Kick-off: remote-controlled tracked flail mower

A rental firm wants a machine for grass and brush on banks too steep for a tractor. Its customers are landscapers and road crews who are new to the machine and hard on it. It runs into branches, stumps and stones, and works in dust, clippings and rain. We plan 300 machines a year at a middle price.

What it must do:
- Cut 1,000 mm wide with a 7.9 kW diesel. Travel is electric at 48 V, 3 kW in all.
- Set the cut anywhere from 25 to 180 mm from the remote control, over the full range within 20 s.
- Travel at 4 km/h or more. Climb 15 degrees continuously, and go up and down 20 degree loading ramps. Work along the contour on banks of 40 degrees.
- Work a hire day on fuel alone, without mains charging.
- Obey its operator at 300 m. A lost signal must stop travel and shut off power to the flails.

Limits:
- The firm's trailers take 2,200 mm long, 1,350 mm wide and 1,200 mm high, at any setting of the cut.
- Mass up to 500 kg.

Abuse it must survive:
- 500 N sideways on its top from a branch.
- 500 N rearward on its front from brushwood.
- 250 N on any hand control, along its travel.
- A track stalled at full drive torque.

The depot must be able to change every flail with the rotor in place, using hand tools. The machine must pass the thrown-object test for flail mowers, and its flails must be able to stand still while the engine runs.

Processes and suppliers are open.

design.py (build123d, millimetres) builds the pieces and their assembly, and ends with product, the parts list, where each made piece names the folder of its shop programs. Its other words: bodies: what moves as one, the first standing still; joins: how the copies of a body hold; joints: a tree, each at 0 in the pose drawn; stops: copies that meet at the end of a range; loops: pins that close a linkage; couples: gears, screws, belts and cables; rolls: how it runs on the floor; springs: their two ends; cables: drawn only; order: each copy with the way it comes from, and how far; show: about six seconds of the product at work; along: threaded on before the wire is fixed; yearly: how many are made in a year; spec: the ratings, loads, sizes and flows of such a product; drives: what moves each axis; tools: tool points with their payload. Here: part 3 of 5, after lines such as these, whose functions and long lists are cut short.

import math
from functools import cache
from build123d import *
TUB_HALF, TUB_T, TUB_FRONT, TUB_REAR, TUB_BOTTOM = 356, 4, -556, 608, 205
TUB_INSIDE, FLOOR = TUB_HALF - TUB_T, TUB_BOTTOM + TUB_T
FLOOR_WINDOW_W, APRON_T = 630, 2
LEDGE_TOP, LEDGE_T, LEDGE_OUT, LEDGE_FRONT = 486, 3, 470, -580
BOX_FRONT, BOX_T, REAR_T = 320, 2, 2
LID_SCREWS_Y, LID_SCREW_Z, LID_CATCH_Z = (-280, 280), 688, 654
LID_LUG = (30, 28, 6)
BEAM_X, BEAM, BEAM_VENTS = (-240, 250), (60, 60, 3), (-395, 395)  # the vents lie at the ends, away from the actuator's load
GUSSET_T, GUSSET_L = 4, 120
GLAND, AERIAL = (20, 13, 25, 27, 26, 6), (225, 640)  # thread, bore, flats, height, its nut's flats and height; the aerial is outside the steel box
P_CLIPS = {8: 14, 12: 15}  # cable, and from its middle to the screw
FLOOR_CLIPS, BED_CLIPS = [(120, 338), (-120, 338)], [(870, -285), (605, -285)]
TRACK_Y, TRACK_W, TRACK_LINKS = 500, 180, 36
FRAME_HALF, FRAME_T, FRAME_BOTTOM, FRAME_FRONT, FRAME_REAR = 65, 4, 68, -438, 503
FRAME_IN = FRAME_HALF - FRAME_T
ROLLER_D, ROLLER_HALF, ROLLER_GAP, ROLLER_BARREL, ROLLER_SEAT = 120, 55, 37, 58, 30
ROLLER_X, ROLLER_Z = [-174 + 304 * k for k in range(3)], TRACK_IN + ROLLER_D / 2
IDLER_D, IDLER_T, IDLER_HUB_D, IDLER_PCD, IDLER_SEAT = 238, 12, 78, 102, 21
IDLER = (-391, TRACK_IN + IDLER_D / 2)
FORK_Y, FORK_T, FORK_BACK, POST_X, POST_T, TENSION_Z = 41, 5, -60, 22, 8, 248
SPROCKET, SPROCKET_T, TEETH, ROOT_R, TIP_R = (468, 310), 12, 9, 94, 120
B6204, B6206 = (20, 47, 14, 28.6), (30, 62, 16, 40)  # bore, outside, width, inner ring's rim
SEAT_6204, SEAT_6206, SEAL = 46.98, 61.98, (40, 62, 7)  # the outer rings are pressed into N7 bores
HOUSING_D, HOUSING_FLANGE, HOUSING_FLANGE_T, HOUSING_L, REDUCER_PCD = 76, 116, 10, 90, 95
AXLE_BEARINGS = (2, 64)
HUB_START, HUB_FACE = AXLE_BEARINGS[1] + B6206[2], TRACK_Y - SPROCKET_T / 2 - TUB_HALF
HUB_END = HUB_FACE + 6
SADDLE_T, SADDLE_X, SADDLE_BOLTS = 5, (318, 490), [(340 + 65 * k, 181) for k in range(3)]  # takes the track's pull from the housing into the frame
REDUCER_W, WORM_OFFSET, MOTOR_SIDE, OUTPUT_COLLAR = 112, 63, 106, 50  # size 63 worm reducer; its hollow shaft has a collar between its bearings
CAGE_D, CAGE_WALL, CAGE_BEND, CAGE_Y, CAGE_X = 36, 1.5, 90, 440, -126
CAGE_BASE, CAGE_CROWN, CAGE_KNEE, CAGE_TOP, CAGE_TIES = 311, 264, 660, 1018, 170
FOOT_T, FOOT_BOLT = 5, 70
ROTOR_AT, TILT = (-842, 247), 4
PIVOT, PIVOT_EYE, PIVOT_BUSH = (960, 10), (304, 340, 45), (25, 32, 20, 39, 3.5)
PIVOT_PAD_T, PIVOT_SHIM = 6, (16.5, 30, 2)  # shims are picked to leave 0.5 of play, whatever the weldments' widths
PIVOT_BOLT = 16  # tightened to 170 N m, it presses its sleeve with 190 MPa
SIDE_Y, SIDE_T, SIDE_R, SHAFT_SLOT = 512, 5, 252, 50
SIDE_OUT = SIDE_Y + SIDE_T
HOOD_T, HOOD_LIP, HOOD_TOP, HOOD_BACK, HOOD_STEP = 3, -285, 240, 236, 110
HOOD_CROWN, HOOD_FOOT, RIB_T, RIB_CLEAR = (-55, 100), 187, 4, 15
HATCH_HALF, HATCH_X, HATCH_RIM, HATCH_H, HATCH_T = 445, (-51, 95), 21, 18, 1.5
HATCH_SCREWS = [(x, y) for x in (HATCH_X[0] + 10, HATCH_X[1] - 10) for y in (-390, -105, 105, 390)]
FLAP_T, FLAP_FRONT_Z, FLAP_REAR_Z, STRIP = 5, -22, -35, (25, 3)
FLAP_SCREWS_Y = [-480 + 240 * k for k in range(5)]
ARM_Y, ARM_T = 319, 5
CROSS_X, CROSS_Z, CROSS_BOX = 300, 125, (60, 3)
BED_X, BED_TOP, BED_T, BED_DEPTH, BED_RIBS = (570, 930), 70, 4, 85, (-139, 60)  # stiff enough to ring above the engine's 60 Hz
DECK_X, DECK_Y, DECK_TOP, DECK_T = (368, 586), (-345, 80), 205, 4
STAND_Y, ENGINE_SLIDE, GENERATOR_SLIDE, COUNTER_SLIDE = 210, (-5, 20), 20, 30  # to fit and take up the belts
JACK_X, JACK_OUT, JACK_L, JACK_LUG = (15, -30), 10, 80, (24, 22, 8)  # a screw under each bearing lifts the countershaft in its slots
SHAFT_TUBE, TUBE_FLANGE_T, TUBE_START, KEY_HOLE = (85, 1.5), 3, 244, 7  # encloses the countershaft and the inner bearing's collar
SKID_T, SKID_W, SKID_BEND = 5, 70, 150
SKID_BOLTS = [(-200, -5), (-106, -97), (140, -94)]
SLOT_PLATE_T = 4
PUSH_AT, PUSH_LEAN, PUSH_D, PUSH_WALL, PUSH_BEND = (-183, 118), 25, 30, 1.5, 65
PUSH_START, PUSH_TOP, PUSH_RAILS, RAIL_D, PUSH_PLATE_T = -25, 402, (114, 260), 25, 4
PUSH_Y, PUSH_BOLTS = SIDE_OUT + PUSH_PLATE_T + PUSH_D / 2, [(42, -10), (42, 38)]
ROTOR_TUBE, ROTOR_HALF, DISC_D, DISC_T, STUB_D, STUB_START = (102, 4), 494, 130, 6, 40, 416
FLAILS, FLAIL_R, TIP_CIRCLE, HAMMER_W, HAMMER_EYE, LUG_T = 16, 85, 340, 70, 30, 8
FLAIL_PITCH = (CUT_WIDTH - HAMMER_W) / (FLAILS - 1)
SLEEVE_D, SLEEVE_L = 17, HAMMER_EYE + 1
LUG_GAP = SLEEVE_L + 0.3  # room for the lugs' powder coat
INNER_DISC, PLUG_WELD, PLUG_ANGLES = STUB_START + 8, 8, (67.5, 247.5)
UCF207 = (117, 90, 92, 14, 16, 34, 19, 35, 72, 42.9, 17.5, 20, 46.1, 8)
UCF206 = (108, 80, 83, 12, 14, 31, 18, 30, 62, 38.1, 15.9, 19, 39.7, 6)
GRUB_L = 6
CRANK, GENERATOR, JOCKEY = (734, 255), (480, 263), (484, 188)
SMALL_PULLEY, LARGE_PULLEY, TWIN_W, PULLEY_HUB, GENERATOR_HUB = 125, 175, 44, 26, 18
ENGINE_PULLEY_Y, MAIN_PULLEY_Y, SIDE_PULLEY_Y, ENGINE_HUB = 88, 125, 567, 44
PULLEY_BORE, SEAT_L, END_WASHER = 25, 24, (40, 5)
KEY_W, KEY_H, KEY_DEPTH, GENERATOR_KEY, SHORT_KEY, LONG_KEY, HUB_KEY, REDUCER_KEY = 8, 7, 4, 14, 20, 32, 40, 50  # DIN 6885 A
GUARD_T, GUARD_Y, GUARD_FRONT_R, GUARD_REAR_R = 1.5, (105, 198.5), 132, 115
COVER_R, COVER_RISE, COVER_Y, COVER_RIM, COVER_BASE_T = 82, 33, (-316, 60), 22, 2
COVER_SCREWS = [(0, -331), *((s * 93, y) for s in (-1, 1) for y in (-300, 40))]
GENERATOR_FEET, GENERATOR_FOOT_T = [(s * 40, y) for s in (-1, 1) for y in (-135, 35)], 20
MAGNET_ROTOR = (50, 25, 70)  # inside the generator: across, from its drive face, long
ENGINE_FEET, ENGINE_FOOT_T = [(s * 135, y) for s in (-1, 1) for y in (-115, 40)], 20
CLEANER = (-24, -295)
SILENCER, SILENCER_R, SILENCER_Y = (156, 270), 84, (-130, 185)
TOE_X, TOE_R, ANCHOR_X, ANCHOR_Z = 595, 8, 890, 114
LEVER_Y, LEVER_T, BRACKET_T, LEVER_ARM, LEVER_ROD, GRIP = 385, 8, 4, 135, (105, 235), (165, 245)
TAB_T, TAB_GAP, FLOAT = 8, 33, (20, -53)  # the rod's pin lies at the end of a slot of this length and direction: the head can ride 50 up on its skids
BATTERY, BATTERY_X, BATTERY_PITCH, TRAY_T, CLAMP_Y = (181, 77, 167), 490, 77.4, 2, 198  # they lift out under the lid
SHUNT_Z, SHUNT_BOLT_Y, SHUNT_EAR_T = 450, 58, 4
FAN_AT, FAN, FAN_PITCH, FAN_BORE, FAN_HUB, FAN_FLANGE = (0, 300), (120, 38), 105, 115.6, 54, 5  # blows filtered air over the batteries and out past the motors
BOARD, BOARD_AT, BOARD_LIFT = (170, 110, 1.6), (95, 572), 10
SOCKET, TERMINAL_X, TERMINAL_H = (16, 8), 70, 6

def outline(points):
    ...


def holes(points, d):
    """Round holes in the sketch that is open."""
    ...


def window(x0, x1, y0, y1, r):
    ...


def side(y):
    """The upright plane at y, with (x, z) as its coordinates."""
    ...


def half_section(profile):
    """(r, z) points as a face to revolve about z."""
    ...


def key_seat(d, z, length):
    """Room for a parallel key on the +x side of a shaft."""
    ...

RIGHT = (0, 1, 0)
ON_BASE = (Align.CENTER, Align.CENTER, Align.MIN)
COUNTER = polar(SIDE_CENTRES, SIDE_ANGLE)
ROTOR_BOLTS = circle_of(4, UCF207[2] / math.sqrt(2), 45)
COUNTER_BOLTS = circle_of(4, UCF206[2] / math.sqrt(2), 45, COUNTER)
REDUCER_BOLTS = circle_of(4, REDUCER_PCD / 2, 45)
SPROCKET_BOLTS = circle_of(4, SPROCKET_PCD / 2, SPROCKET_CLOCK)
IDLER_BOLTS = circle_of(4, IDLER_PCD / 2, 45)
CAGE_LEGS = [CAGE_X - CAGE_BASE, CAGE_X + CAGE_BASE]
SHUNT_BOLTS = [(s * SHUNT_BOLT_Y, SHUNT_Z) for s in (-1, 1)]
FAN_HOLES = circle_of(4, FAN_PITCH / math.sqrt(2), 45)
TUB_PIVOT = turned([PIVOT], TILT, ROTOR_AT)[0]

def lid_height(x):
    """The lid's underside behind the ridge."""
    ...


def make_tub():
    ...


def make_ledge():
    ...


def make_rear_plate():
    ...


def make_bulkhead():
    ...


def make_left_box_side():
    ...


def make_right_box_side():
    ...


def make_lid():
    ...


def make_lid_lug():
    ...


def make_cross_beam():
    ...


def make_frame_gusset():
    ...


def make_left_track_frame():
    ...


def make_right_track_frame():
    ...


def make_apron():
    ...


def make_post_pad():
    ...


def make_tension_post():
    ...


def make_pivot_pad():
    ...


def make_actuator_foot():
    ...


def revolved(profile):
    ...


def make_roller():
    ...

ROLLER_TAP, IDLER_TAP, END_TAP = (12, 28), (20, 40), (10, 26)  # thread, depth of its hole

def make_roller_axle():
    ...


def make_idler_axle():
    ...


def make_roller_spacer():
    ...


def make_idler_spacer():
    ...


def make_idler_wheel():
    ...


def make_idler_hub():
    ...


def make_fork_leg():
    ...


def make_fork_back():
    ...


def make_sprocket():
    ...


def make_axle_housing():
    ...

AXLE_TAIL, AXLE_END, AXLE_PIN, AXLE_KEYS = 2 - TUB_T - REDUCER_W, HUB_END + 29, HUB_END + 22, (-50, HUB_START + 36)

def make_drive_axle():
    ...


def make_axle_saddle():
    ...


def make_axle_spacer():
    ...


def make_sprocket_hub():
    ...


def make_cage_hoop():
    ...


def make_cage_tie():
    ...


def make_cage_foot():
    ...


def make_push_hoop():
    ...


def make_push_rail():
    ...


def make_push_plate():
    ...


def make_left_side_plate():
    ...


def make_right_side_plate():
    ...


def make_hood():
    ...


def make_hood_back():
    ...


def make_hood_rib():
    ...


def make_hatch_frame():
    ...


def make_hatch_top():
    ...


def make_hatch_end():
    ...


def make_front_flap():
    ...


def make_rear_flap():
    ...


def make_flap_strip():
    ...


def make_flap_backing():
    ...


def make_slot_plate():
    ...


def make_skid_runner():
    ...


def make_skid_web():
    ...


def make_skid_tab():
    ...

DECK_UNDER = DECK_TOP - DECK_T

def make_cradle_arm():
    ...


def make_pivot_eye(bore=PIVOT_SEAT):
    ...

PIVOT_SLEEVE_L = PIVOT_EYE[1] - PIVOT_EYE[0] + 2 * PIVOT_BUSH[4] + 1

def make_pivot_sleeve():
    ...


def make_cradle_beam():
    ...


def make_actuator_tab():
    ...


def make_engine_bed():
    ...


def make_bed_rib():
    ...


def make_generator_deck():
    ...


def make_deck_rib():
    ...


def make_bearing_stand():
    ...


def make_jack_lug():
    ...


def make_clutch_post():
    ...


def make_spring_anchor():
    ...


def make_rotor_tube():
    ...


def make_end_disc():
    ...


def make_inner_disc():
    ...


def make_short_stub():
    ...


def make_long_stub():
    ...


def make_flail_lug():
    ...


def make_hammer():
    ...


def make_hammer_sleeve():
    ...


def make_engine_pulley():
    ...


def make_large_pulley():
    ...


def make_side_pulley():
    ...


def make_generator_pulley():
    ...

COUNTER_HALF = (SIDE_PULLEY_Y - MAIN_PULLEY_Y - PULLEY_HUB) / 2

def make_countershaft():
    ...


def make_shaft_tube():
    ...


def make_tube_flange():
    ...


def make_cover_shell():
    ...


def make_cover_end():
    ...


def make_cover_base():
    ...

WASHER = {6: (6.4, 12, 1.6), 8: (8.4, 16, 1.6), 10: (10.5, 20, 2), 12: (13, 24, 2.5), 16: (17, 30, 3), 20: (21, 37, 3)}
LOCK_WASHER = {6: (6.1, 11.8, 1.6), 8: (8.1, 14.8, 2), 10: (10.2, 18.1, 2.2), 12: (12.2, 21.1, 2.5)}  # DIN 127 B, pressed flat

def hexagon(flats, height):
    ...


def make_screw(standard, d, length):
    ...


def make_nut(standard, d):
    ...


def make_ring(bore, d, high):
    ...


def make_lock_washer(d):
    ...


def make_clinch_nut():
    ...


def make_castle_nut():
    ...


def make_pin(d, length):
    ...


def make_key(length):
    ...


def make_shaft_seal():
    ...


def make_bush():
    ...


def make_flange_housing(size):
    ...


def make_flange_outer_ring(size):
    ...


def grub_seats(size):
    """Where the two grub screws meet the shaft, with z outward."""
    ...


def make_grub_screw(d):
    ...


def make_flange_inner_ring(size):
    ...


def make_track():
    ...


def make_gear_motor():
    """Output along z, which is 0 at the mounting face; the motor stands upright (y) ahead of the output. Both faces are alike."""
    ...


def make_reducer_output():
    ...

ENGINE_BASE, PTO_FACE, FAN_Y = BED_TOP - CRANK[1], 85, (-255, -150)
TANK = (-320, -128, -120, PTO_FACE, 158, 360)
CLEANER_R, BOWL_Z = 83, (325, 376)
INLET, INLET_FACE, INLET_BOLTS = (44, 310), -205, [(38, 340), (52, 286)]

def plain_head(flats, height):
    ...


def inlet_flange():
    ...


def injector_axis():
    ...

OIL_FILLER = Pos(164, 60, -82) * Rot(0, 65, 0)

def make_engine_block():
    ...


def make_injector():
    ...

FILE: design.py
def make_fan_housing():
    with BuildPart() as housing:
        with BuildSketch(side(FAN_Y[1])):
            add(outline([(-138, -160, 110), (195, -160, 130), (195, 130, 120), (120, 262, 20), (-80, 262, 20), (-138, 110, 90)]))
        extrude(amount=FAN_Y[1] - FAN_Y[0])
        with BuildSketch(Plane.YZ):  # the cylinder's shroud leans back
            add(outline([(FAN_Y[0] - 1, 115), (FAN_Y[0], 120), (-205, 215), (-205, 270), (FAN_Y[0] - 1, 270)]))
        extrude(amount=200, both=True, mode=Mode.SUBTRACT)
        with Locations((*CLEANER, 128)):
            Cylinder(CLEANER_R + 1, 200, align=ON_BASE, mode=Mode.SUBTRACT)
        with BuildSketch(side(FAN_Y[1])):  # rolled rim
            add(outline([(100, -160), (203, -160, 100), (203, 132, 126), (150, 225), (100, 225)]))
        extrude(amount=8)
    return housing.part


def make_recoil_starter():
    depth = 68
    with BuildPart() as starter:
        revolve(half_section([(0, 0), (128, 0), (128, 4), (122, 4), (108, depth, 10), (52, depth), (50, depth - 2), (0, depth - 2)]), Axis.Z)
        with Locations((0, 0, 14), (0, 0, 32)):
            with PolarLocations(121, 24, start_angle=-100, angular_range=170):
                Box(16, 7, 13, align=ON_BASE, mode=Mode.SUBTRACT)  # air slots
        with BuildSketch(Plane.XY.offset(8)):  # rope outlet
            add(outline([(-84, -68), (-128, -5, 10), (-70, 84), (-62, 0)]))
        extrude(amount=depth - 9)
        with BuildSketch(Plane.XY.offset(20)):  # the rope's grip
            add(outline([(-112, 6), (-146, -4, 5), (-160, 6, 5), (-130, 60, 5), (-116, 54, 5), (-102, 24)]))
        extrude(amount=22)
        with PolarLocations(128, 4, start_angle=45):
            Cylinder(11, 4, align=ON_BASE)
            with Locations((3, 0, 4)):
                add(plain_head(10, 5))
    return starter.part


def make_fuel_tank():
    x0, x1, y0, y1, z0, z1 = TANK
    with BuildPart() as tank:
        with BuildSketch(side(y1)):
            add(outline([(x0, z0, 35), (x1, z0, 25), (x1, z1, 22), (x0, z1, 22)]))
        extrude(amount=y1 - y0)
        fillet(tank.edges().filter_by(Plane.XZ), 14)
    return tank.part


def make_fuel_cap():
    with BuildPart() as cap:
        revolve(half_section([(0, 0), (32, 0), (32, 10), (44, 10), (44, 32, 9), (0, 32)]), Axis.Z)
        with Locations((0, 0, 18)):
            with PolarLocations(48, 10):
                Cylinder(6, 20, mode=Mode.SUBTRACT)
    return cap.part


def make_air_cleaner():
    r = CLEANER_R
    with BuildPart() as cleaner:  # a dry element in a clipped pot
        revolve(half_section([(0, 132), (r - 6, 132, 8), (r - 6, 222), (r + 2, 224), (r + 2, 234), (r, 236), (r, BOWL_Z[0] - 4, 8), (r - 10, BOWL_Z[0]), (0, BOWL_Z[0])]), Axis.Z)
        for angle in (-88, 0):  # toggle clips
            with BuildSketch(Plane.XZ.rotated((0, 0, angle))):
                add(outline([(r - 8, 168), (r + 4, 154, 1), (r + 7, 156, 1), (r + 2, 176, 4), (r + 8, 196, 4), (r + 3, 206), (r + 6, 228, 2), (r - 8, 228)]))
            extrude(amount=6, both=True)
            with Locations(Rot(0, 0, angle) * Pos(r + 2, 0, 194) * Rot(90, 0, 0)):
                Cylinder(3, 20)
        with Locations(side(INLET_FACE - CLEANER[1]).location * Pos(-CLEANER[0], 0)):  # neck and flange, bolted to the head
            add(extrude(inlet_flange(), 5, dir=(0, 0, 1), mode=Mode.PRIVATE))
            with Locations((INLET[0] - 4, INLET[1] - 5)):
                Cylinder(15, 80, align=ON_BASE)
            with Locations(*[(*p, 5) for p in INLET_BOLTS]):
                add(plain_head(12, 7))
    return cleaner.part


def make_cleaner_bowl():
    with BuildPart() as bowl:
        revolve(half_section([(60, BOWL_Z[0]), (72, BOWL_Z[0]), (76, BOWL_Z[1]), (73, BOWL_Z[1]), (69.5, BOWL_Z[0] + 3), (60, BOWL_Z[0] + 3)]), Axis.Z)
    return bowl.part


def make_cleaner_cap():
    low, top = BOWL_Z
    with BuildPart() as cap:
        revolve(half_section([(0, low), (45, low), (45, top), (79, top), (79, top + 8), (74, top + 10), (72, top + 24, 8), (0, top + 27)]), Axis.Z)
        with Locations((0, 0, low + 4)):
            with PolarLocations(54, 20):
                Box(24, 3, 22, align=ON_BASE)  # swirl vanes
    return cap.part


def make_silencer():
    r, length = SILENCER_R, SILENCER_Y[1] - SILENCER_Y[0]
    slot = extrude(SlotOverall(24, 12, rotation=90), 5, both=True)
    with BuildPart() as silencer:
        revolve(half_section([(0, -6), (14, -6, 4), (18, 2), (r - 6, 4), (r - 6, 0), (r, 0, 2), (r, length, 14), (16, length), (16, length + 45), (13, length + 45), (13, length - 10), (0, length - 10)]), Axis.Z)
        for row in range(6):  # the heat shield's oblong holes
            with Locations((0, 0, 45 + 44 * row)):
                with PolarLocations(r, 5, start_angle=-143 + 22 * (row % 2), angular_range=220):
                    with Locations(Rot(0, 90, 0)):
                        add(slot, mode=Mode.SUBTRACT)
        with Locations(*[Pos(0, 1 - r, z) * Rot(90, 0, 0) for z in (66, 244)]):  # and its screws
            add(plain_head(10, 7))
    return silencer.part


def make_rocker_cover():
    with BuildPart() as cover:
        with BuildSketch(Plane.XY.offset(334)):
            add(window(-80, 30, -95, 45, 22))
        extrude(amount=46)
        fillet(cover.edges().group_by(Axis.Z)[-1], 14)
        with Locations((-6, 0, 375)):
            Box(6, 12, 36, align=ON_BASE)  # decompression lever
        with Locations((-32, -40, 379), (-20, 20, 379)):
            add(plain_head(13, 8))
        with Locations(injector_axis()):
            Cylinder(8.1, 70, align=ON_BASE, mode=Mode.SUBTRACT)
    return cover.part


def make_decompression_knob():
    return revolved([(0, 0), (8, 0), (12, 12, 10), (9, 26, 6), (0, 26)])


def make_starter_motor():
    with BuildPart() as starter:
        with BuildSketch(side(-60)):
            with Locations((184, 92)):
                Circle(44)
        extrude(amount=85, dir=RIGHT)
        fillet(starter.edges().filter_by(GeomType.CIRCLE), 12)
        with BuildSketch(side(-50)):  # its foot on the crankcase
            add(outline([(140, 0), (175, 20), (175, 75), (140, 75)]))
        extrude(amount=65, dir=RIGHT)
    return starter.part


def make_fuel_solenoid():
    with BuildPart() as box:  # fuel solenoid and 12 V regulator
        with BuildSketch(side(-115)):
            add(outline([(228, 52, 10), (284, 52, 10), (284, 112, 28), (228, 112, 12)]))
        extrude(amount=105, dir=RIGHT)
        fillet(box.edges().filter_by(Plane.XZ), 5)
        with BuildSketch(side(-10)):  # end cap
            with Locations((258, 85)):
                Circle(29)
        extrude(amount=16, dir=RIGHT)
    return box.part


def make_dipstick():
    with BuildPart() as stick:
        Cylinder(14, 10, align=ON_BASE)
        Box(26, 8, 34, align=ON_BASE)
    return stick.part


def keyed_shaft(start, seat, key):
    """A shaft 35 across from start, which ends in a pulley's seat."""
    end = ENGINE_PULLEY_Y + seat
    with BuildPart() as shaft:
        revolve(half_section([(0, start), (17.5, start), (17.5, ENGINE_PULLEY_Y), (PULLEY_BORE / 2, ENGINE_PULLEY_Y), (PULLEY_BORE / 2, end - 0.5), (PULLEY_BORE / 2 - 0.5, end), (0, end)]), Axis.Z)
        add(key_seat(PULLEY_BORE, ENGINE_PULLEY_Y + seat / 2, key), mode=Mode.SUBTRACT)
        with Locations((0, 0, end)):
            Hole(END_TAP[0] / 2, END_TAP[1])
    return shaft.part


def make_generator_shaft():
    with BuildPart() as shaft:
        add(keyed_shaft(PTO_FACE - 119.9, GENERATOR_HUB - 2, GENERATOR_KEY))
        with BuildSketch(Plane.XY.offset(PTO_FACE - MAGNET_ROTOR[1])):
            Circle(MAGNET_ROTOR[0] / 2)
        extrude(amount=-MAGNET_ROTOR[2])
    return shaft.part


def make_generator():
    base = DECK_TOP - GENERATOR[1]
    with BuildPart() as generator:
        with BuildSketch(side(-190)):
            Circle(52)
        extrude(amount=PTO_FACE + 190, dir=RIGHT)
        fillet(generator.edges().filter_by(GeomType.CIRCLE), 6)
        with BuildSketch(Plane.XY.offset(base)):
            add(window(-52, 52, -150, 50, 6))
        extrude(amount=GENERATOR_FOOT_T)
        with Locations(*[Pos(*p, base) * Rot(180, 0, 0) for p in GENERATOR_FEET]):
            Hole(4, GENERATOR_FOOT_T - 2)
        with BuildSketch(side(PTO_FACE)):
            Circle(17.6)
        extrude(amount=120, mode=Mode.SUBTRACT)
        with BuildSketch(side(PTO_FACE - MAGNET_ROTOR[1] + 0.1)):
            Circle(MAGNET_ROTOR[0] / 2 + 0.5)
        extrude(amount=MAGNET_ROTOR[2] + 0.2, mode=Mode.SUBTRACT)
    return generator.part


def make_grip():
    length = GRIP[1] - GRIP[0]
    return revolved([(4.8, 0), (10.5, 0, 2), (13.5, length, 4), (0, length), (0, LEVER_ROD[1] - GRIP[0]), (4.8, LEVER_ROD[1] - GRIP[0])])


# ---- Electrical units
def make_battery():
    with BuildPart() as battery:
        Box(*BATTERY, align=ON_BASE)
        fillet(battery.edges(), 3)
        with Locations((-TERMINAL_X, 0, BATTERY[2]), (TERMINAL_X, 0, BATTERY[2])):
            Cylinder(7, TERMINAL_H, align=ON_BASE)
    return battery.part


def make_wall_unit(unit, fins=0):
    _, (length, width, high), apart, sockets = unit
    with BuildPart() as case:
        Box(length, width, high, align=ON_BASE)
        fillet(case.edges().filter_by(Axis.Z), 4)
        if fins:
            with Locations((0, 0, high)):
                with GridLocations(0, (width - 12) / fins, 1, fins):
                    Box(length, 6, 30, mode=Mode.SUBTRACT)
        with Locations(*sockets.values()):
            Cylinder(SOCKET[0] / 2, high + SOCKET[1], align=ON_BASE)
        with Locations(*[Pos(s * apart / 2, 0) * Rot(180, 0, 0) for s in (-1, 1)]):
            Hole(2, 10)
    return case.part


def make_standoff():
    with BuildPart() as post:
        with BuildSketch():
            RegularPolygon(2.75, 6, major_radius=False)
            holes([(0, 0)], 3)
        extrude(amount=BOARD_LIFT)
    return post.part


def make_gland():
    """Body, sealing ring, seal and dome nut, as tightened."""
    d, bore, flats, high = GLAND[:4]
    with BuildPart() as gland:
        revolve(half_section([(0, -8), (d / 2, -8), (d / 2, 0), (flats / 2 - 0.5, 0), (flats / 2 - 0.5, high, 4), (0, high)]), Axis.Z)
        for z, length in ((1, 5.5), (7.5, 10)):
            with Locations((0, 0, z)):
                add(hexagon(flats, length))
        Hole(bore / 2)
    return gland.part


def make_gland_nut():
    with BuildPart() as nut:
        add(hexagon(*GLAND[4:]))
        Hole(GLAND[0] / 2)
    return nut.part


CLIP_WALL, CLIP_LEGS = 2.8, 2.2


def make_p_clip(d):
    """Band and liner; the cable runs along y and the screw is at +x."""
    with BuildPart() as clip:
        with BuildSketch(Plane.XZ):
            Rectangle(P_CLIPS[d] + 7.5, CLIP_LEGS, align=(Align.MIN, Align.MIN))
            with Locations((0, d / 2 + CLIP_WALL)):
                Circle(d / 2 + CLIP_WALL)
                Circle(d / 2, mode=Mode.SUBTRACT)
        extrude(amount=7.5, both=True)
        with Locations((P_CLIPS[d], 0)):
            Hole(3.2)
    return clip.part


def make_shunt():
    """On an insulating base; its two studs point along y."""
    with BuildPart() as shunt:
        with BuildSketch():
            RectangleRounded(2 * SHUNT_BOLT_Y + 24, 30, 4)
            holes([(y, 0) for y, _ in SHUNT_BOLTS], 9)
        extrude(amount=SHUNT_EAR_T)
        Box(84, 30, 22, align=ON_BASE)
        with Locations(*[Pos(x, 15, 12) * Rot(-90, 0, 0) for x in (-28, 28)]):
            Cylinder(SOCKET[0] / 2, SOCKET[1], align=ON_BASE)
    return shunt.part


def make_fan_frame():
    """Its inlet lies on z = 0."""
    size, deep = FAN
    with BuildPart() as frame:
        with BuildSketch(Plane.XY, Plane.XY.offset(deep - FAN_FLANGE)):
            RectangleRounded(size, size, 6)
            holes(FAN_HOLES, 4.3)
        extrude(amount=FAN_FLANGE)
        Cylinder(size / 2 - 0.2, deep, align=ON_BASE)
        Cylinder(FAN_BORE / 2, deep, align=ON_BASE, mode=Mode.SUBTRACT)
        with BuildSketch(Plane.XY.offset(deep)):  # the motor's base, on four struts
            Circle(FAN_HUB / 2)
            with PolarLocations(0, 2, angular_range=180):
                Rectangle(FAN_BORE + 1, 4.5)
        extrude(amount=-4.5)
    return frame.part


def make_fan_rotor():
    low, high, tip = 0.5, FAN[1] - 4.9, FAN_BORE / 2 - 1.5
    with BuildPart() as rotor:
        with Locations((0, 0, (low + high) / 2)):
            with PolarLocations(FAN_BORE / 3, 5):
                with Locations(Rot(45, 0, 0)):
                    Box(FAN_BORE / 2.5, 38, 1.6)
            Cylinder(tip, high - low, mode=Mode.INTERSECT)
            Cylinder(FAN_HUB / 2, high - low)
    return rotor.part


def make_fan_filter():
    with BuildPart() as guard:  # base, with a mat under a snap-on grille
        with BuildSketch():
            RectangleRounded(FAN[0] + 4, FAN[0] + 4, 6)
            holes(FAN_HOLES, 4.5)
        extrude(amount=3)
        Cylinder(FAN[0] / 2 + 1, 10, align=ON_BASE)
        with BuildSketch():
            with GridLocations(0, 9, 1, 12):
                Rectangle(FAN_BORE, 6.5)
            Circle(FAN_BORE / 2, mode=Mode.INTERSECT)
            Rectangle(4, FAN_BORE, mode=Mode.SUBTRACT)
        extrude(amount=10, mode=Mode.SUBTRACT)
    return guard.part


def make_sensor_nut():
    with BuildPart() as nut:
        add(hexagon(18, 6))
        Hole(6)
    return nut.part


def make_aerial():
    return revolved([(0, -18), (6, -18), (6, 0), (23, 0), (23, 16, 8), (0, 16)])


def make_breaker():
    with BuildPart() as breaker:
        with BuildSketch():
            RectangleRounded(42, 98, 4)
            holes([(0, -42), (0, 42)], 4.5)
        extrude(amount=3)
        Box(36, 66, 14, align=ON_BASE)
        Box(36, 45, 24, align=ON_BASE)
        with BuildSketch():
            RectangleRounded(36, 66, 2)
        extrude(amount=-45)
        with BuildSketch(Plane.YZ):  # toggle
            add(outline([(-14, 24), (0, 24), (-10, 38, 2), (-18, 35, 2)]))
        extrude(amount=16, both=True)
    return breaker.part


def make_panel_switch(head):
    """The body of a switch for a 22 mm hole, with this head in front of the panel."""
    return revolved([(0, -45), (10, -45), (10, -14), (11, -14), (11, 0), *head])


def make_power_switch():
    with BuildPart() as switch:
        add(make_panel_switch([(16, 0), (16, 10, 2), (12, 12), (0, 12)]))
        with Locations((0, 0, 12)):
            Box(8, 30, 18, align=ON_BASE)
    return switch.part


def make_isolator():
    with BuildPart() as switch:
        with BuildSketch():
            RectangleRounded(52, 68, 12)
        extrude(amount=12)
        Cylinder(17.5, 32, align=(Align.CENTER, Align.CENTER, Align.MAX))
        with Locations((0, 0, 12)):
            Cone(25, 22, 14, align=ON_BASE)
        with Locations(Pos(0, 0, 26) * Rot(0, 0, 20)):
            Box(52, 12, 16, align=ON_BASE)
        with Locations(*[Pos(0, y) * Rot(180, 0, 0) for y in (-27, 27)]):
            Hole(2, 9)
    return switch.part


def make_display():
    with BuildPart() as display:
        with BuildSketch():
            RectangleRounded(44, 74, 2)
        extrude(amount=6)
        with BuildSketch():
            RectangleRounded(30, 46, 1.5)
        extrude(amount=-20)
        with Locations((0, 0, 6)):
            Box(32, 52, 1.2, mode=Mode.SUBTRACT)
        with Locations(*[Pos(0, y) * Rot(180, 0, 0) for y in (-31, 31)]):
            Hole(2, 5)
    return display.part


# ================================================================ Where the pieces stand
MAKERS, PLACES, PIECES, BODY = {}, {}, {}, {}
SIDES, SIDE_NAMES = (-1, 1), ("left", "right")
S235, S355, C45, IRON = "mild steel S235", "structural steel S355", "steel C45", "cast iron"
RED, GREY, BLACK, ZINC, YELLOW_ZINC = "#c8141e paint", "#353b46 paint", "#17181b paint", "zinc steel", "#b5a04a zinc steel"
PITCH = {3: 0.5, 4: 0.7, 6: 1, 8: 1.25, 10: 1.5, 12: 1.75, 16: 2, 20: 2.5, 22: 1.5}
FLIP = Rot(180, 0, 0)


def enter(name, maker, places, body, entry):
    """body: one name, or several that share the copies in equal runs, the first copies to the first name."""
    bodies = [body] if isinstance(body, str) else body
    MAKERS[name], PLACES[name], PIECES[name] = maker, places, entry
    BODY[name] = [bodies[k * len(bodies) // len(places)] for k in range(len(places))]


def made(name, maker, places, finish, body="frame", material=S235, **more):
    enter(name, maker, places, body, {"folder": name.lower().replace(" ", "_"), "material": material, "finish": finish, **more})


def bought(name, maker, places, sold_as, body="frame", **more):
    enter(name, maker, places, body, {"bought": sold_as, **more})


def thread(d, start, end, male=False):
    return {"male": male, "d": d, "pitch": PITCH[d], "from": list(start), "to": list(end)}


def up(places, z):
    return [at * Pos(0, 0, z) for at in places]


def under(places, z):
    """Turned over, so far below."""
    return [at * Pos(0, 0, -z) * FLIP for at in places]


def washers(name, d, places, body="frame", finish=ZINC):
    bought(name, lambda: make_ring(*WASHER[d]), places, f"ISO7089 M{d}", body, finish=finish)


def nuts(name, d, places, body="frame", standard="ISO10511"):
    bought(name, lambda: make_nut(standard, d), places, f"{standard} M{d}", body, finish=ZINC)


def bolts(name, d, length, seats, body="frame", standard="ISO4017", washer=False, locked=False, grip=None, finish=ZINC):
    """Bolts whose heads stand on these seats; locked: on a spring washer; with grip, a lock nut so far below each seat. All without a nut go in with threadlocker."""
    if washer:
        washers(f"{name} washer", d, seats, body, finish)
    if locked:
        bore, outside, t = LOCK_WASHER[d]
        bought(f"{name} washer", lambda: make_lock_washer(d), seats, f"spring lock washer M{d}, DIN 127 B, {bore} x {outside} x {t}", body, material=ZINC, finish=finish, grams=round(0.0062 * (outside**2 - bore**2) * t, 1))
    bought(f"{name} bolt", lambda: make_screw(standard, d, length), up(seats, WASHER[d][2] if washer else LOCK_WASHER[d][2] if locked else 0), f"{standard} M{d}x{length}", body, finish=finish)
    if grip:
        nuts(f"{name} nut", d, under(seats, grip), body)


def ball_bearings(name, size, places, inner_body, outer_body):
    bore, d, width, rim = size
    number, grams = {B6204: ("6204-2RS", (35, 70)), B6206: ("6206-2RS C3", (65, 135))}[size]  # C3: on the drive axles both rings are pressed
    sold_as, steel = f"ball bearing {number}, {bore} x {d} x {width}", {"material": "bearing steel 100Cr6", "finish": "bright steel"}
    bought(f"{name} inner ring", lambda: make_ring(bore, rim, width), places, sold_as, inner_body, grams=grams[0], **steel)
    bought(f"{name} outer ring", lambda: make_ring(rim + 0.3, d, width), places, sold_as, outer_body, grams=grams[1], **steel)

def flange_units(name, size, sold_as, grams, places, shaft):
    bought(f"{name} housing", lambda: make_flange_housing(size), places, sold_as, "cradle", material=IRON, finish=BLACK, grams=grams[0])
    bought(f"{name} outer ring", lambda: make_flange_outer_ring(size), places, sold_as, "cradle", material="bearing steel 100Cr6", finish="blackened steel", grams=grams[1])
    bought(f"{name} inner ring", lambda: make_flange_inner_ring(size), places, sold_as, shaft, material="bearing steel 100Cr6", finish="bright steel", grams=grams[2],
           threads=[thread(size[13], xyz(at), xyz(at * Pos(0, 0, (size[12] - size[7]) / 2))) for at in grub_seats(size)])
    bought(f"{name} grub screw", lambda: make_grub_screw(size[13]), [at * seat * Pos(0, 0, GRUB_L) for at in places for seat in grub_seats(size)], f"ISO4026 M{size[13]}x{GRUB_L}", shaft, finish="blackened steel")


def keys(name, length, d, places, body):
    bought(name, lambda: make_key(length), [at * Pos(d / 2 - KEY_DEPTH, 0, 0) * Rot(0, 90, 0) for at in places], f"parallel key DIN6885 A 8 x 7 x {length}, steel C45", body, material=C45, finish="bright steel", grams=round(length * 0.42))


def clips(name, d, places, body, sheet):
    bought(name, lambda: make_p_clip(d), places, f"cushioned steel cable clamp DIN 3016-1, {d} x 15", body, material=ZINC, finish=ZINC, grams=11)
    bolts(name, 6, 16, [at * Pos(P_CLIPS[d], 0, CLIP_LEGS) for at in places], body, "ISO4762", grip=CLIP_LEGS + sheet)


def facing(at, y, s=1):
    """At (x, z) and y, with its own z toward the right (s = 1) or the left."""
    return Pos(at[0], y, at[1]) * Rot(-90 * s, 0, 0)


def upright(y, t, at=(0, 0)):
    """For a plate drawn in (x, z), from y to y + t."""
    return facing(at, y + t, -1)


def both(y, t, at=(0, 0)):
    return [upright(-y - t, t, at), upright(y, t, at)]


def outward(y, *points):
    return [facing(p, s * y, s) for s in SIDES for p in points]


def inward(y, *points):
    return under(outward(y, *points), 0)


def across(x, y=0, z=0):
    """For a plate drawn in (y, z), from x to the rear."""
    return Pos(0, y, z) * Plane.YZ.offset(x).location


def within(frame, places):
    return [frame * at for at in places]


def cradled(*places):
    return within(CRADLE, places)


def xyz(at):
    return [round(v, 3) for v in at.position]


def way_of(at, v=(0, 0, 1)):
    return [round(c, 6) for c in (at * Pos(*v)).position - at.position]


HERE = Location()
CRADLE = Pos(ROTOR_AT[0], 0, ROTOR_AT[1]) * Rot(0, -TILT, 0)

# ---- Chassis
made("Tub", make_tub, [HERE], RED)
made("Ledge", make_ledge, [Pos(0, 0, LEDGE_TOP) * FLIP, Pos(0, 0, LEDGE_TOP - LEDGE_T)], RED)
made("Rear plate", make_rear_plate, [across(TUB_REAR)], RED)
made("Bulkhead", make_bulkhead, [across(BOX_FRONT)], RED)
made("Left box side", make_left_box_side, both(TUB_HALF - BOX_T, BOX_T)[:1], RED)
made("Right box side", make_right_box_side, both(TUB_HALF - BOX_T, BOX_T)[1:], RED)
made("Lid", make_lid, [HERE], RED)
made("Lid lug", make_lid_lug, [across(BOX_FRONT + BOX_T, y, LID_SCREW_Z) for y in LID_SCREWS_Y] + [across(TUB_REAR - LID_LUG[2], 0, lid_height(TUB_REAR) - LID_LUG[1] / 2)], RED)
bolts("Lid", 6, 12, under([across(BOX_FRONT - BOX_T, y, LID_SCREW_Z) for y in LID_SCREWS_Y], 0) + [across(TUB_REAR + REAR_T, 0, lid_height(TUB_REAR) - LID_LUG[1] / 2)], standard="ISO7380")
made("Cross beam", make_cross_beam, [Pos(x, 0, TUB_BOTTOM - BEAM[1] / 2) for x in BEAM_X], RED)
TRACKS = [Pos(0, s * TRACK_Y) for s in SIDES]
made("Left track frame", make_left_track_frame, TRACKS[:1], RED)
made("Right track frame", make_right_track_frame, TRACKS[1:], RED)
GUSSET_X = (BEAM_X[0] - BEAM[0] / 2 - GUSSET_T, BEAM_X[1] + BEAM[0] / 2)
made("Frame gusset", make_frame_gusset, [Rot(0, 0, 180) * across(-x - GUSSET_T) for x in GUSSET_X] + [across(x) for x in GUSSET_X], RED)
made("Apron", make_apron, [Pos(0, 0, TUB_BOTTOM + APRON_T) * FLIP, Pos(0, 0, TUB_BOTTOM)], RED)
made("Post pad", make_post_pad, up(TRACKS, TUB_BOTTOM), RED)
made("Tension post", make_tension_post, [at * across(POST_X) for at in TRACKS], RED)
made("Pivot pad", make_pivot_pad, inward(TUB_INSIDE, TUB_PIVOT), RED)
made("Actuator foot", make_actuator_foot, both(TAB_GAP / 2, TAB_T), RED, material=S355)
clips("Floor clip", 8, [Pos(*p, FLOOR) * Rot(0, 0, -90) for p in FLOOR_CLIPS], "frame", TUB_T)

# ---- Track drives
SPROCKETS = [f"{s} sprocket" for s in SIDE_NAMES]
AXLES = outward(TUB_HALF, SPROCKET)
GEAR_MOTOR = "brushless gear motor 48 V 1.5 kW 3000 rpm with Hall sensors and spring brake, on worm reducer size 63, 25:1"
REDUCERS = [facing(SPROCKET, y, -1) for y in (-TUB_INSIDE, TUB_INSIDE - REDUCER_W)]
bought("Gear motor", make_gear_motor, REDUCERS, GEAR_MOTOR, material="aluminium", finish="aluminium", grams=11000,
       threads=[thread(8, (*p, z), (*p, z + way * 18)) for p in REDUCER_BOLTS for z, way in ((0, -1), (-REDUCER_W, 1))])
bought("Reducer output", make_reducer_output, REDUCERS, GEAR_MOTOR, SPROCKETS, material="steel", finish="steel", grams=650)
made("Axle housing", make_axle_housing, AXLES, BLACK)
bolts("Axle housing", 8, 30, [at * Pos(*p, HOUSING_FLANGE_T) for at in AXLES for p in REDUCER_BOLTS], standard="ISO4762", locked=True)
made("Axle saddle", make_axle_saddle, both(TRACK_Y - FRAME_HALF - SADDLE_T, SADDLE_T), BLACK)
bolts("Saddle", 10, 25, outward(TRACK_Y - FRAME_IN, *SADDLE_BOLTS), washer=True, grip=FRAME_T + SADDLE_T)
ball_bearings("Inboard bearing", B6206, up(AXLES, AXLE_BEARINGS[0]), SPROCKETS, "frame")
ball_bearings("Outboard bearing", B6206, up(AXLES, AXLE_BEARINGS[1]), SPROCKETS, "frame")
made("Axle spacer", make_axle_spacer, up(AXLES, AXLE_BEARINGS[0] + B6206[2]), ZINC, SPROCKETS)
bought("Axle seal", make_shaft_seal, under(AXLES, -HUB_START - 2 - SEAL[2]), "rotary shaft seal 40 x 62 x 7, type AS, nbr", material="rubber", finish="black rubber", grams=27.1)
made("Drive axle", make_drive_axle, AXLES, "blackened steel", SPROCKETS, "alloy steel 42CrMo4", threads=[thread(20, (0, 0, HUB_END + 3), (0, 0, AXLE_END), True)])
keys("Reducer key", REDUCER_KEY, PULLEY_BORE, up(AXLES, AXLE_KEYS[0]), SPROCKETS)
keys("Hub key", HUB_KEY, B6206[0], up(AXLES, AXLE_KEYS[1]), SPROCKETS)
made("Sprocket hub", make_sprocket_hub, AXLES, "blackened steel", SPROCKETS, C45)
washers("Hub washer", 20, up(AXLES, HUB_END), SPROCKETS)
bought("Castle nut", make_castle_nut, up(AXLES, HUB_END + 3), "castle nut DIN 935 M20", SPROCKETS, material="steel", finish=YELLOW_ZINC, grams=70, threads=[thread(20, (0, 0, 0), (0, 0, 16))])
bought("Locking pin", lambda: make_pin(4, 32), [at * Pos(-16, 0, AXLE_PIN) * Rot(0, 90, 0) for at in AXLES], "spring pin ISO 8752 4 x 32", SPROCKETS, material="spring steel", finish="blackened steel", grams=2)
made("Sprocket", make_sprocket, up(AXLES, HUB_FACE), BLACK, SPROCKETS, "wear steel 450 HB")
bolts("Sprocket", 12, 30, [at * Pos(*p, HUB_FACE + SPROCKET_T) for at in AXLES for p in SPROCKET_BOLTS], SPROCKETS, locked=True)

# ---- Rollers, idlers and tracks
ROLLERS, IDLERS = [f"{s} roller {k + 1}" for s in SIDE_NAMES for k in range(3)], [f"{s} idler" for s in SIDE_NAMES]
ROLLER_AXES, IDLER_AXES = outward(TRACK_Y, *[(x, ROLLER_Z) for x in ROLLER_X]), outward(TRACK_Y, IDLER)


def both_ends(axes, z):
    return [at * turn * Pos(0, 0, z) for at in axes for turn in (HERE, FLIP)]


made("Roller", make_roller, ROLLER_AXES, YELLOW_ZINC, ROLLERS, "ductile iron")
made("Roller axle", make_roller_axle, ROLLER_AXES, "blackened steel", material=C45)
ball_bearings("Roller bearing", B6204, both_ends(ROLLER_AXES, ROLLER_SEAT), "frame", ROLLERS)
made("Roller spacer", make_roller_spacer, both_ends(ROLLER_AXES, ROLLER_SEAT + B6204[2]), ZINC)
bolts("Roller", 12, 25, both_ends(ROLLER_AXES, FRAME_HALF), locked=True, finish=YELLOW_ZINC)
made("Idler hub", make_idler_hub, IDLER_AXES, BLACK, IDLERS)
made("Idler wheel", make_idler_wheel, up(IDLER_AXES, -IDLER_T / 2), BLACK, IDLERS, S355)
bolts("Idler wheel", 10, 25, [at * Pos(*p, IDLER_T / 2) for at in IDLER_AXES for p in IDLER_BOLTS], IDLERS, locked=True)
made("Idler axle", make_idler_axle, IDLER_AXES, "blackened steel", material=C45)
ball_bearings("Idler bearing", B6206, both_ends(IDLER_AXES, IDLER_SEAT), "frame", IDLERS)
made("Idler spacer", make_idler_spacer, both_ends(IDLER_AXES, IDLER_SEAT + B6206[2]), ZINC)
bolts("Idler", 20, 30, both_ends(IDLER_AXES, FRAME_HALF))
made("Fork leg", make_fork_leg, [at * leg for at in TRACKS for leg in both(FORK_Y, FORK_T)], BLACK)
made("Fork back", make_fork_back, [at * across(FORK_BACK - POST_T) for at in TRACKS], BLACK)
TENSION = [at * across(0, 0, TENSION_Z) for at in TRACKS]
bought("Tension rod", lambda: make_screw("ROD", 12, 180), up(TENSION, FORK_BACK + 157), "ROD M12x180")
nuts("Fork nut", 12, [at for line in TENSION for at in up([line], FORK_BACK) + under([line], POST_T - FORK_BACK)], standard="ISO4032")
nuts("Tension nut", 12, under(TENSION, -POST_X), standard="ISO4032")
nuts("Tension lock nut", 12, up(TENSION, POST_X + POST_T), standard="ISO4032")
bought("Track", make_track, [at * upright(0, 0) for at in TRACKS], "rubber track 180 x 72 x 36 with steel cords and cross bars", material="rubber", finish="black rubber", grams=12500, flexible=True)

# ---- Cage
made("Cage hoop", make_cage_hoop, both(CAGE_Y, 0, (CAGE_X, 0)), GREY)
made("Cage tie", make_cage_tie, [Location(Plane(origin=(CAGE_X + s * CAGE_TIES, 0, CAGE_TOP), x_dir=(0, 1, 0), z_dir=(1, 0, 0))) for s in SIDES], GREY)
made("Cage foot", make_cage_foot, [Pos(x, s * CAGE_Y, LEDGE_TOP) for s in SIDES for x in CAGE_LEGS], GREY)
bolts("Cage", 12, 30, [at * Pos(-FOOT_BOLT, 0, FOOT_T) for at in PLACES["Cage foot"]], washer=True, grip=FOOT_T + LEDGE_T)

# ---- Cradle and head
made("Hood", make_hood, [CRADLE], RED, "cradle")
made("Hood back", make_hood_back, [CRADLE], RED, "cradle")
made("Hood rib", make_hood_rib, cradled(*both(ARM_Y + (ARM_T - RIB_T) / 2, RIB_T)), RED, "cradle")
made("Left side plate", make_left_side_plate, cradled(both(SIDE_Y, SIDE_T)[0]), RED, "cradle")
made("Right side plate", make_right_side_plate, cradled(both(SIDE_Y, SIDE_T)[1]), RED, "cradle")
made("Cradle arm", make_cradle_arm, cradled(*both(ARM_Y, ARM_T)), RED, "cradle", S355)
made("Cradle beam", make_cradle_beam, cradled(Pos(CROSS_X, 0, CROSS_Z)), RED, "cradle")
made("Actuator tab", make_actuator_tab, cradled(*both(TAB_GAP / 2, TAB_T)), RED, "cradle", S355)
made("Engine bed", make_engine_bed, [CRADLE], RED, "cradle")
made("Bed rib", make_bed_rib, cradled(*[upright(y, BED_T) for y in BED_RIBS]), RED, "cradle")
made("Generator deck", make_generator_deck, cradled(Pos(0, 0, DECK_UNDER)), RED, "cradle")
made("Deck rib", make_deck_rib, cradled(upright(DECK_Y[1] - ARM_T - 6, ARM_T)), RED, "cradle")
made("Bearing stand", make_bearing_stand, cradled(upright(STAND_Y, ARM_T)), RED, "cradle")
COUNTER_SEATS, HOUSING_UNDER = (STAND_Y + ARM_T, SIDE_OUT), COUNTER[1] - UCF206[0] / 2
JACKS = cradled(*[Pos(COUNTER[0] + x, y, HOUSING_UNDER) for x, y in zip(JACK_X, COUNTER_SEATS)])
made("Jack lug", make_jack_lug, up(JACKS, -COUNTER_SLIDE - JACK_LUG[2] - 3), RED, "cradle")
made("Clutch post", make_clutch_post, cradled(upright(STAND_Y, ARM_T)), RED, "cradle")
made("Spring anchor", make_spring_anchor, cradled(across(ANCHOR_X)), RED, "cradle")
made("Pivot eye", make_pivot_eye, cradled(*outward(PIVOT_EYE[0], PIVOT)), RED, "cradle")
bought("Pivot bush", make_bush, both_ends(cradled(*outward(sum(PIVOT_EYE[:2]) / 2, PIVOT)), (PIVOT_EYE[1] - PIVOT_EYE[0]) / 2), "flanged sintered bush 25 x 32 x 20, flange 39 x 3.5", "cradle", material="sintered bronze", finish="bronze", grams=50)
PIVOT_PINS = inward(TUB_INSIDE - PIVOT_PAD_T - PIVOT_SHIM[2], TUB_PIVOT)
bought("Pivot shim", lambda: make_ring(*PIVOT_SHIM), up(PIVOT_PINS, -PIVOT_SHIM[2]), "shim washer 16.5 x 30 x 2, steel", material="steel", finish="steel", grams=7.7)
made("Pivot sleeve", make_pivot_sleeve, PIVOT_PINS, "blackened steel", material=C45)
bolts("Pivot", PIVOT_BOLT, 90, up(PIVOT_PINS, PIVOT_SLEEVE_L), washer=True, grip=PIVOT_SLEEVE_L + PIVOT_SHIM[2] + PIVOT_PAD_T + TUB_T)

HATCH = CRADLE * Pos(0, 0, HOOD_TOP + COVER_BASE_T)
made("Hatch frame", make_hatch_frame, up([HATCH], -COVER_BASE_T), GREY, "cradle")
made("Hatch top", make_hatch_top, [HATCH], GREY, "cradle")
made("Hatch end", make_hatch_end, within(HATCH, both(HATCH_HALF - HATCH_RIM - HATCH_T, HATCH_T)), GREY, "cradle")
bought("Clinch nut", make_clinch_nut, under([HATCH * Pos(*p) for p in HATCH_SCREWS], COVER_BASE_T + HOOD_T), "CLINCH M6", "cradle", finish=ZINC)
bolts("Hatch", 6, 12, [HATCH * Pos(*p) for p in HATCH_SCREWS], "cradle", locked=True)
FRONT_STRIP, REAR_STRIP = HOOD_LIP - FLAP_T - STRIP[1], HOOD_BACK - HOOD_T - FLAP_T - STRIP[1]
made("Front flap", make_front_flap, cradled(across(HOOD_LIP - FLAP_T)), "black rubber", "cradle", "rubber")
made("Rear flap", make_rear_flap, cradled(across(REAR_STRIP + STRIP[1])), "black rubber", "cradle", "rubber")
made("Flap strip", make_flap_strip, cradled(across(FRONT_STRIP, 0, FLAP_FRONT_Z)), ZINC, "cradle")
made("Flap backing", make_flap_backing, cradled(across(REAR_STRIP, 0, FLAP_REAR_Z)), ZINC, "cradle")
bolts("Flap", 6, 20, cradled(*[across(FRONT_STRIP, y, FLAP_FRONT_Z) * FLIP for y in FLAP_SCREWS_Y], *[across(HOOD_BACK, y, FLAP_REAR_Z) for y in FLAP_SCREWS_Y]), "cradle", grip=HOOD_T + FLAP_T + STRIP[1])
made("Skid runner", make_skid_runner, cradled(*both(SIDE_OUT, SKID_W)), RED, "cradle")
made("Skid web", make_skid_web, cradled(*both(SIDE_OUT, SKID_T)), RED, "cradle")
made("Skid tab", make_skid_tab, cradled(*both(SIDE_OUT, SKID_T)), RED, "cradle")
bolts("Skid", 10, 30, cradled(*inward(SIDE_Y, *SKID_BOLTS)), "cradle", grip=SIDE_T + SKID_T)
PUSH_LEG = CRADLE * Pos(PUSH_AT[0], 0, PUSH_AT[1]) * Rot(0, -PUSH_LEAN, 0)
made("Push hoop", make_push_hoop, [PUSH_LEG * across(0)], GREY, "cradle")
made("Push rail", make_push_rail, [PUSH_LEG * Location(Plane(origin=(0, 0, z), x_dir=(0, -1, 0), z_dir=(0, 0, 1))) for z in PUSH_RAILS], GREY, "cradle")
made("Push plate", make_push_plate, within(PUSH_LEG, both(SIDE_OUT, PUSH_PLATE_T)), GREY, "cradle")
bolts("Push bar", 8, 25, within(PUSH_LEG, outward(SIDE_OUT + PUSH_PLATE_T, *PUSH_BOLTS)), "cradle", washer=True, grip=PUSH_PLATE_T + SIDE_T)

# ---- Rotor: neighbours stand opposite each other and each pair is turned on, which balances it
ROTOR = CRADLE * facing((0, 0), 0)
STATIONS = [ROTOR * Rot(0, 0, 180 * k + 720 / FLAILS * (k // 2)) * Pos(0, 0, (k - (FLAILS - 1) / 2) * FLAIL_PITCH) for k in range(FLAILS)]
FLAIL_PINS = [at * Pos(FLAIL_R, 0) for at in STATIONS]
HAMMERS = [f"hammer {k + 1}" for k in range(FLAILS)]
made("Rotor tube", make_rotor_tube, [ROTOR], BLACK, "rotor", S355)
made("End disc", make_end_disc, cradled(*outward(ROTOR_HALF, (0, 0))), BLACK, "rotor", S355)
made("Inner disc", make_inner_disc, cradled(*outward(INNER_DISC, (0, 0))), BLACK, "rotor", S355)
made("Short stub", make_short_stub, [ROTOR * FLIP], BLACK, "rotor", S355)
made("Long stub", make_long_stub, [ROTOR], BLACK, "rotor", S355)
made("Flail lug", make_flail_lug, both_ends(STATIONS, LUG_GAP / 2), BLACK, "rotor", S355)
made("Hammer", make_hammer, FLAIL_PINS, "blackened steel", HAMMERS, "alloy steel 42CrMo4")
made("Hammer sleeve", make_hammer_sleeve, up(FLAIL_PINS, -SLEEVE_L / 2), "blackened steel", "rotor", C45)
bolts("Hammer", 12, 65, up([at if k < FLAILS / 2 else at * FLIP for k, at in enumerate(FLAIL_PINS)], LUG_GAP / 2 + LUG_T), "rotor", grip=LUG_GAP + 2 * LUG_T)  # all draw out toward the middle
made("Slot plate", make_slot_plate, cradled(*both(SIDE_OUT, SLOT_PLATE_T)), BLACK, "cradle")
flange_units("Rotor bearing", UCF207, "square flange bearing UCF207, bore 35, tapped for two grub screws", (1020, 264, 216), cradled(*outward(SIDE_OUT + SLOT_PLATE_T, (0, 0))), "rotor")
bolts("Rotor bearing", 12, 45, cradled(*inward(SIDE_Y, *ROTOR_BOLTS)), "cradle", grip=SIDE_T + SLOT_PLATE_T + UCF207[4])

# ---- Engine
ENGINE = CRADLE * Pos(CRANK[0], 0, CRANK[1])
DIESEL = "air-cooled diesel engine 195F, 530 cc, 7.9 kW at 3600 rpm, 12 V starter, charging coil, fuel solenoid and dry air filter, shaft 25 mm"
for name, maker, at, material, finish, grams in [
    ("Engine block", make_engine_block, HERE, "cast aluminium", "#3f4146 paint", 26000),
    ("Fan housing", make_fan_housing, HERE, "pressed steel", "#8e1622 paint", 9500),
    ("Recoil starter", make_recoil_starter, facing((0, 0), FAN_Y[0], -1), "pressed steel", "#9a1824 paint", 1200),
    ("Fuel tank", make_fuel_tank, HERE, "pressed steel", "#9a1824 paint", 2000),
    ("Fuel cap", make_fuel_cap, Pos(-255, 30, TANK[5]), "PA6", "black plastic", 80),
    ("Air cleaner", make_air_cleaner, Pos(*CLEANER), "pressed steel", BLACK, 1300),
    ("Cleaner bowl", make_cleaner_bowl, Pos(*CLEANER), "PC", "clear", 90),
    ("Cleaner cap", make_cleaner_cap, Pos(*CLEANER), "PP", "black plastic", 150),
    ("Silencer", make_silencer, facing(SILENCER, SILENCER_Y[0]), "pressed steel", "#1f2229 paint", 2600),
    ("Rocker cover", make_rocker_cover, HERE, "cast aluminium", "aluminium", 450),
    ("Injector", make_injector, HERE, "steel", "#3f4146 paint", 250),
    ("Decompression knob", make_decompression_knob, Pos(-6, 0, 411), "PA6", "red plastic", 10),
    ("Starter motor", make_starter_motor, HERE, "steel", BLACK, 2800),
    ("Fuel solenoid", make_fuel_solenoid, HERE, "steel", "#4b4f58 paint", 600),
    ("Dipstick", make_dipstick, OIL_FILLER, "PA6", "#e8a01c plastic", 20),
]:
    bought(name, maker, [ENGINE * at], DIESEL, "cradle", material=material, finish=finish, grams=grams)
CRANK_AXIS, GENERATOR_AXIS, COUNTER_AXIS = (CRADLE * facing(at, 0) for at in (CRANK, GENERATOR, COUNTER))
CRANK_END, GENERATOR_END = ENGINE_PULLEY_Y + ENGINE_HUB - 2, ENGINE_PULLEY_Y + GENERATOR_HUB - 2
bought("Crankshaft", lambda: keyed_shaft(PTO_FACE - 119.9, ENGINE_HUB - 2, LONG_KEY), [CRANK_AXIS], DIESEL, "crank", material="forged steel", finish="steel", grams=1100, threads=[thread(10, (0, 0, CRANK_END), (0, 0, CRANK_END - END_TAP[1]))])
bolts("Engine", 10, 40, [ENGINE * Pos(*p, ENGINE_BASE - BED_T) * FLIP for p in ENGINE_FEET], "cradle", washer=True, grip=BED_T + ENGINE_FOOT_T)
clips("Bed clip", 12, cradled(*[Pos(*p, BED_TOP) * Rot(0, 0, -90) for p in BED_CLIPS]), "cradle", BED_T)

# ---- Generator and its cover
ALTERNATOR = "permanent-magnet generator 56 V 2 kW at 3600 rpm, three-phase, foot mounted, shaft 25 mm"
DECK = CRADLE * Pos(GENERATOR[0], 0, DECK_TOP)
bought("Generator", make_generator, cradled(Pos(GENERATOR[0], 0, GENERATOR[1])), ALTERNATOR, "cradle", material="aluminium", finish="aluminium", grams=7300,
       threads=[thread(8, (*p, DECK_TOP - GENERATOR[1]), (*p, DECK_TOP - GENERATOR[1] + GENERATOR_FOOT_T - 2)) for p in GENERATOR_FEET])
bought("Generator shaft", make_generator_shaft, [GENERATOR_AXIS], ALTERNATOR, "generator", material="steel", finish="steel", grams=1000,
       threads=[thread(10, (0, 0, GENERATOR_END), (0, 0, GENERATOR_END - END_TAP[1]))])
bolts("Generator", 8, 20, under([DECK * Pos(*p) for p in GENERATOR_FEET], DECK_T), "cradle", washer=True)
COVER = DECK * Pos(0, 0, COVER_BASE_T)
made("Cover base", make_cover_base, [DECK], BLACK, "cradle")
made("Cover shell", make_cover_shell, [COVER * upright(COVER_Y[0], COVER_Y[1] - COVER_Y[0])], BLACK, "cradle")
made("Cover end", make_cover_end, [COVER * upright(COVER_Y[0] - GUARD_T, GUARD_T)], BLACK, "cradle")
bought("Deck nut", make_clinch_nut, under([DECK * Pos(*p) for p in COVER_SCREWS], DECK_T), "CLINCH M6", "cradle", finish=ZINC)
bolts("Cover", 6, 14, [COVER * Pos(*p) for p in COVER_SCREWS], "cradle", locked=True)

# ---- Pulleys and belts
made("Countershaft", make_countershaft, up([COUNTER_AXIS], SIDE_PULLEY_Y - COUNTER_HALF), "blackened steel", "countershaft", C45)
flange_units("Countershaft bearing", UCF206, "square flange bearing UCF206, bore 30, tapped for two grub screws", (790, 170, 140), [COUNTER_AXIS * Pos(0, 0, y) for y in COUNTER_SEATS], "countershaft")
made("Shaft tube", make_shaft_tube, up([COUNTER_AXIS], TUBE_START), BLACK, "cradle")
made("Tube flange", make_tube_flange, up([COUNTER_AXIS], SIDE_Y - TUBE_FLANGE_T), BLACK, "cradle")
bolts("Countershaft bearing", 10, 40, cradled(*[facing(p, y, -1) for y in (STAND_Y, SIDE_Y - TUBE_FLANGE_T) for p in COUNTER_BOLTS]), "cradle", washer=True)
nuts("Countershaft bearing nut", 10, cradled(*[facing(p, y + UCF206[4]) for y in COUNTER_SEATS for p in COUNTER_BOLTS]), "cradle")
bought("Jack bolt", lambda: make_screw("ISO4762", 8, JACK_L), under([at * Pos(0, JACK_OUT) for at in JACKS], JACK_L), f"socket head cap screw M8 x {JACK_L}, threaded to the head, class 8.8", "cradle",
       material="bolt steel", finish=ZINC, grams=32, threads=[thread(8, (0, 0, -2), (0, 0, -JACK_L), True)])
made("Engine pulley", make_engine_pulley, up([CRANK_AXIS], ENGINE_PULLEY_Y), "blackened steel", "crank", IRON)
made("Generator pulley", make_generator_pulley, up([GENERATOR_AXIS], ENGINE_PULLEY_Y), "blackened steel", "generator", IRON)
made("Large pulley", make_large_pulley, up([COUNTER_AXIS], MAIN_PULLEY_Y), "#5a4a4e paint", "countershaft", IRON)
made("Side pulley", make_side_pulley, up([COUNTER_AXIS, ROTOR], SIDE_PULLEY_Y), "blackened steel", ["countershaft", "rotor"], IRON)
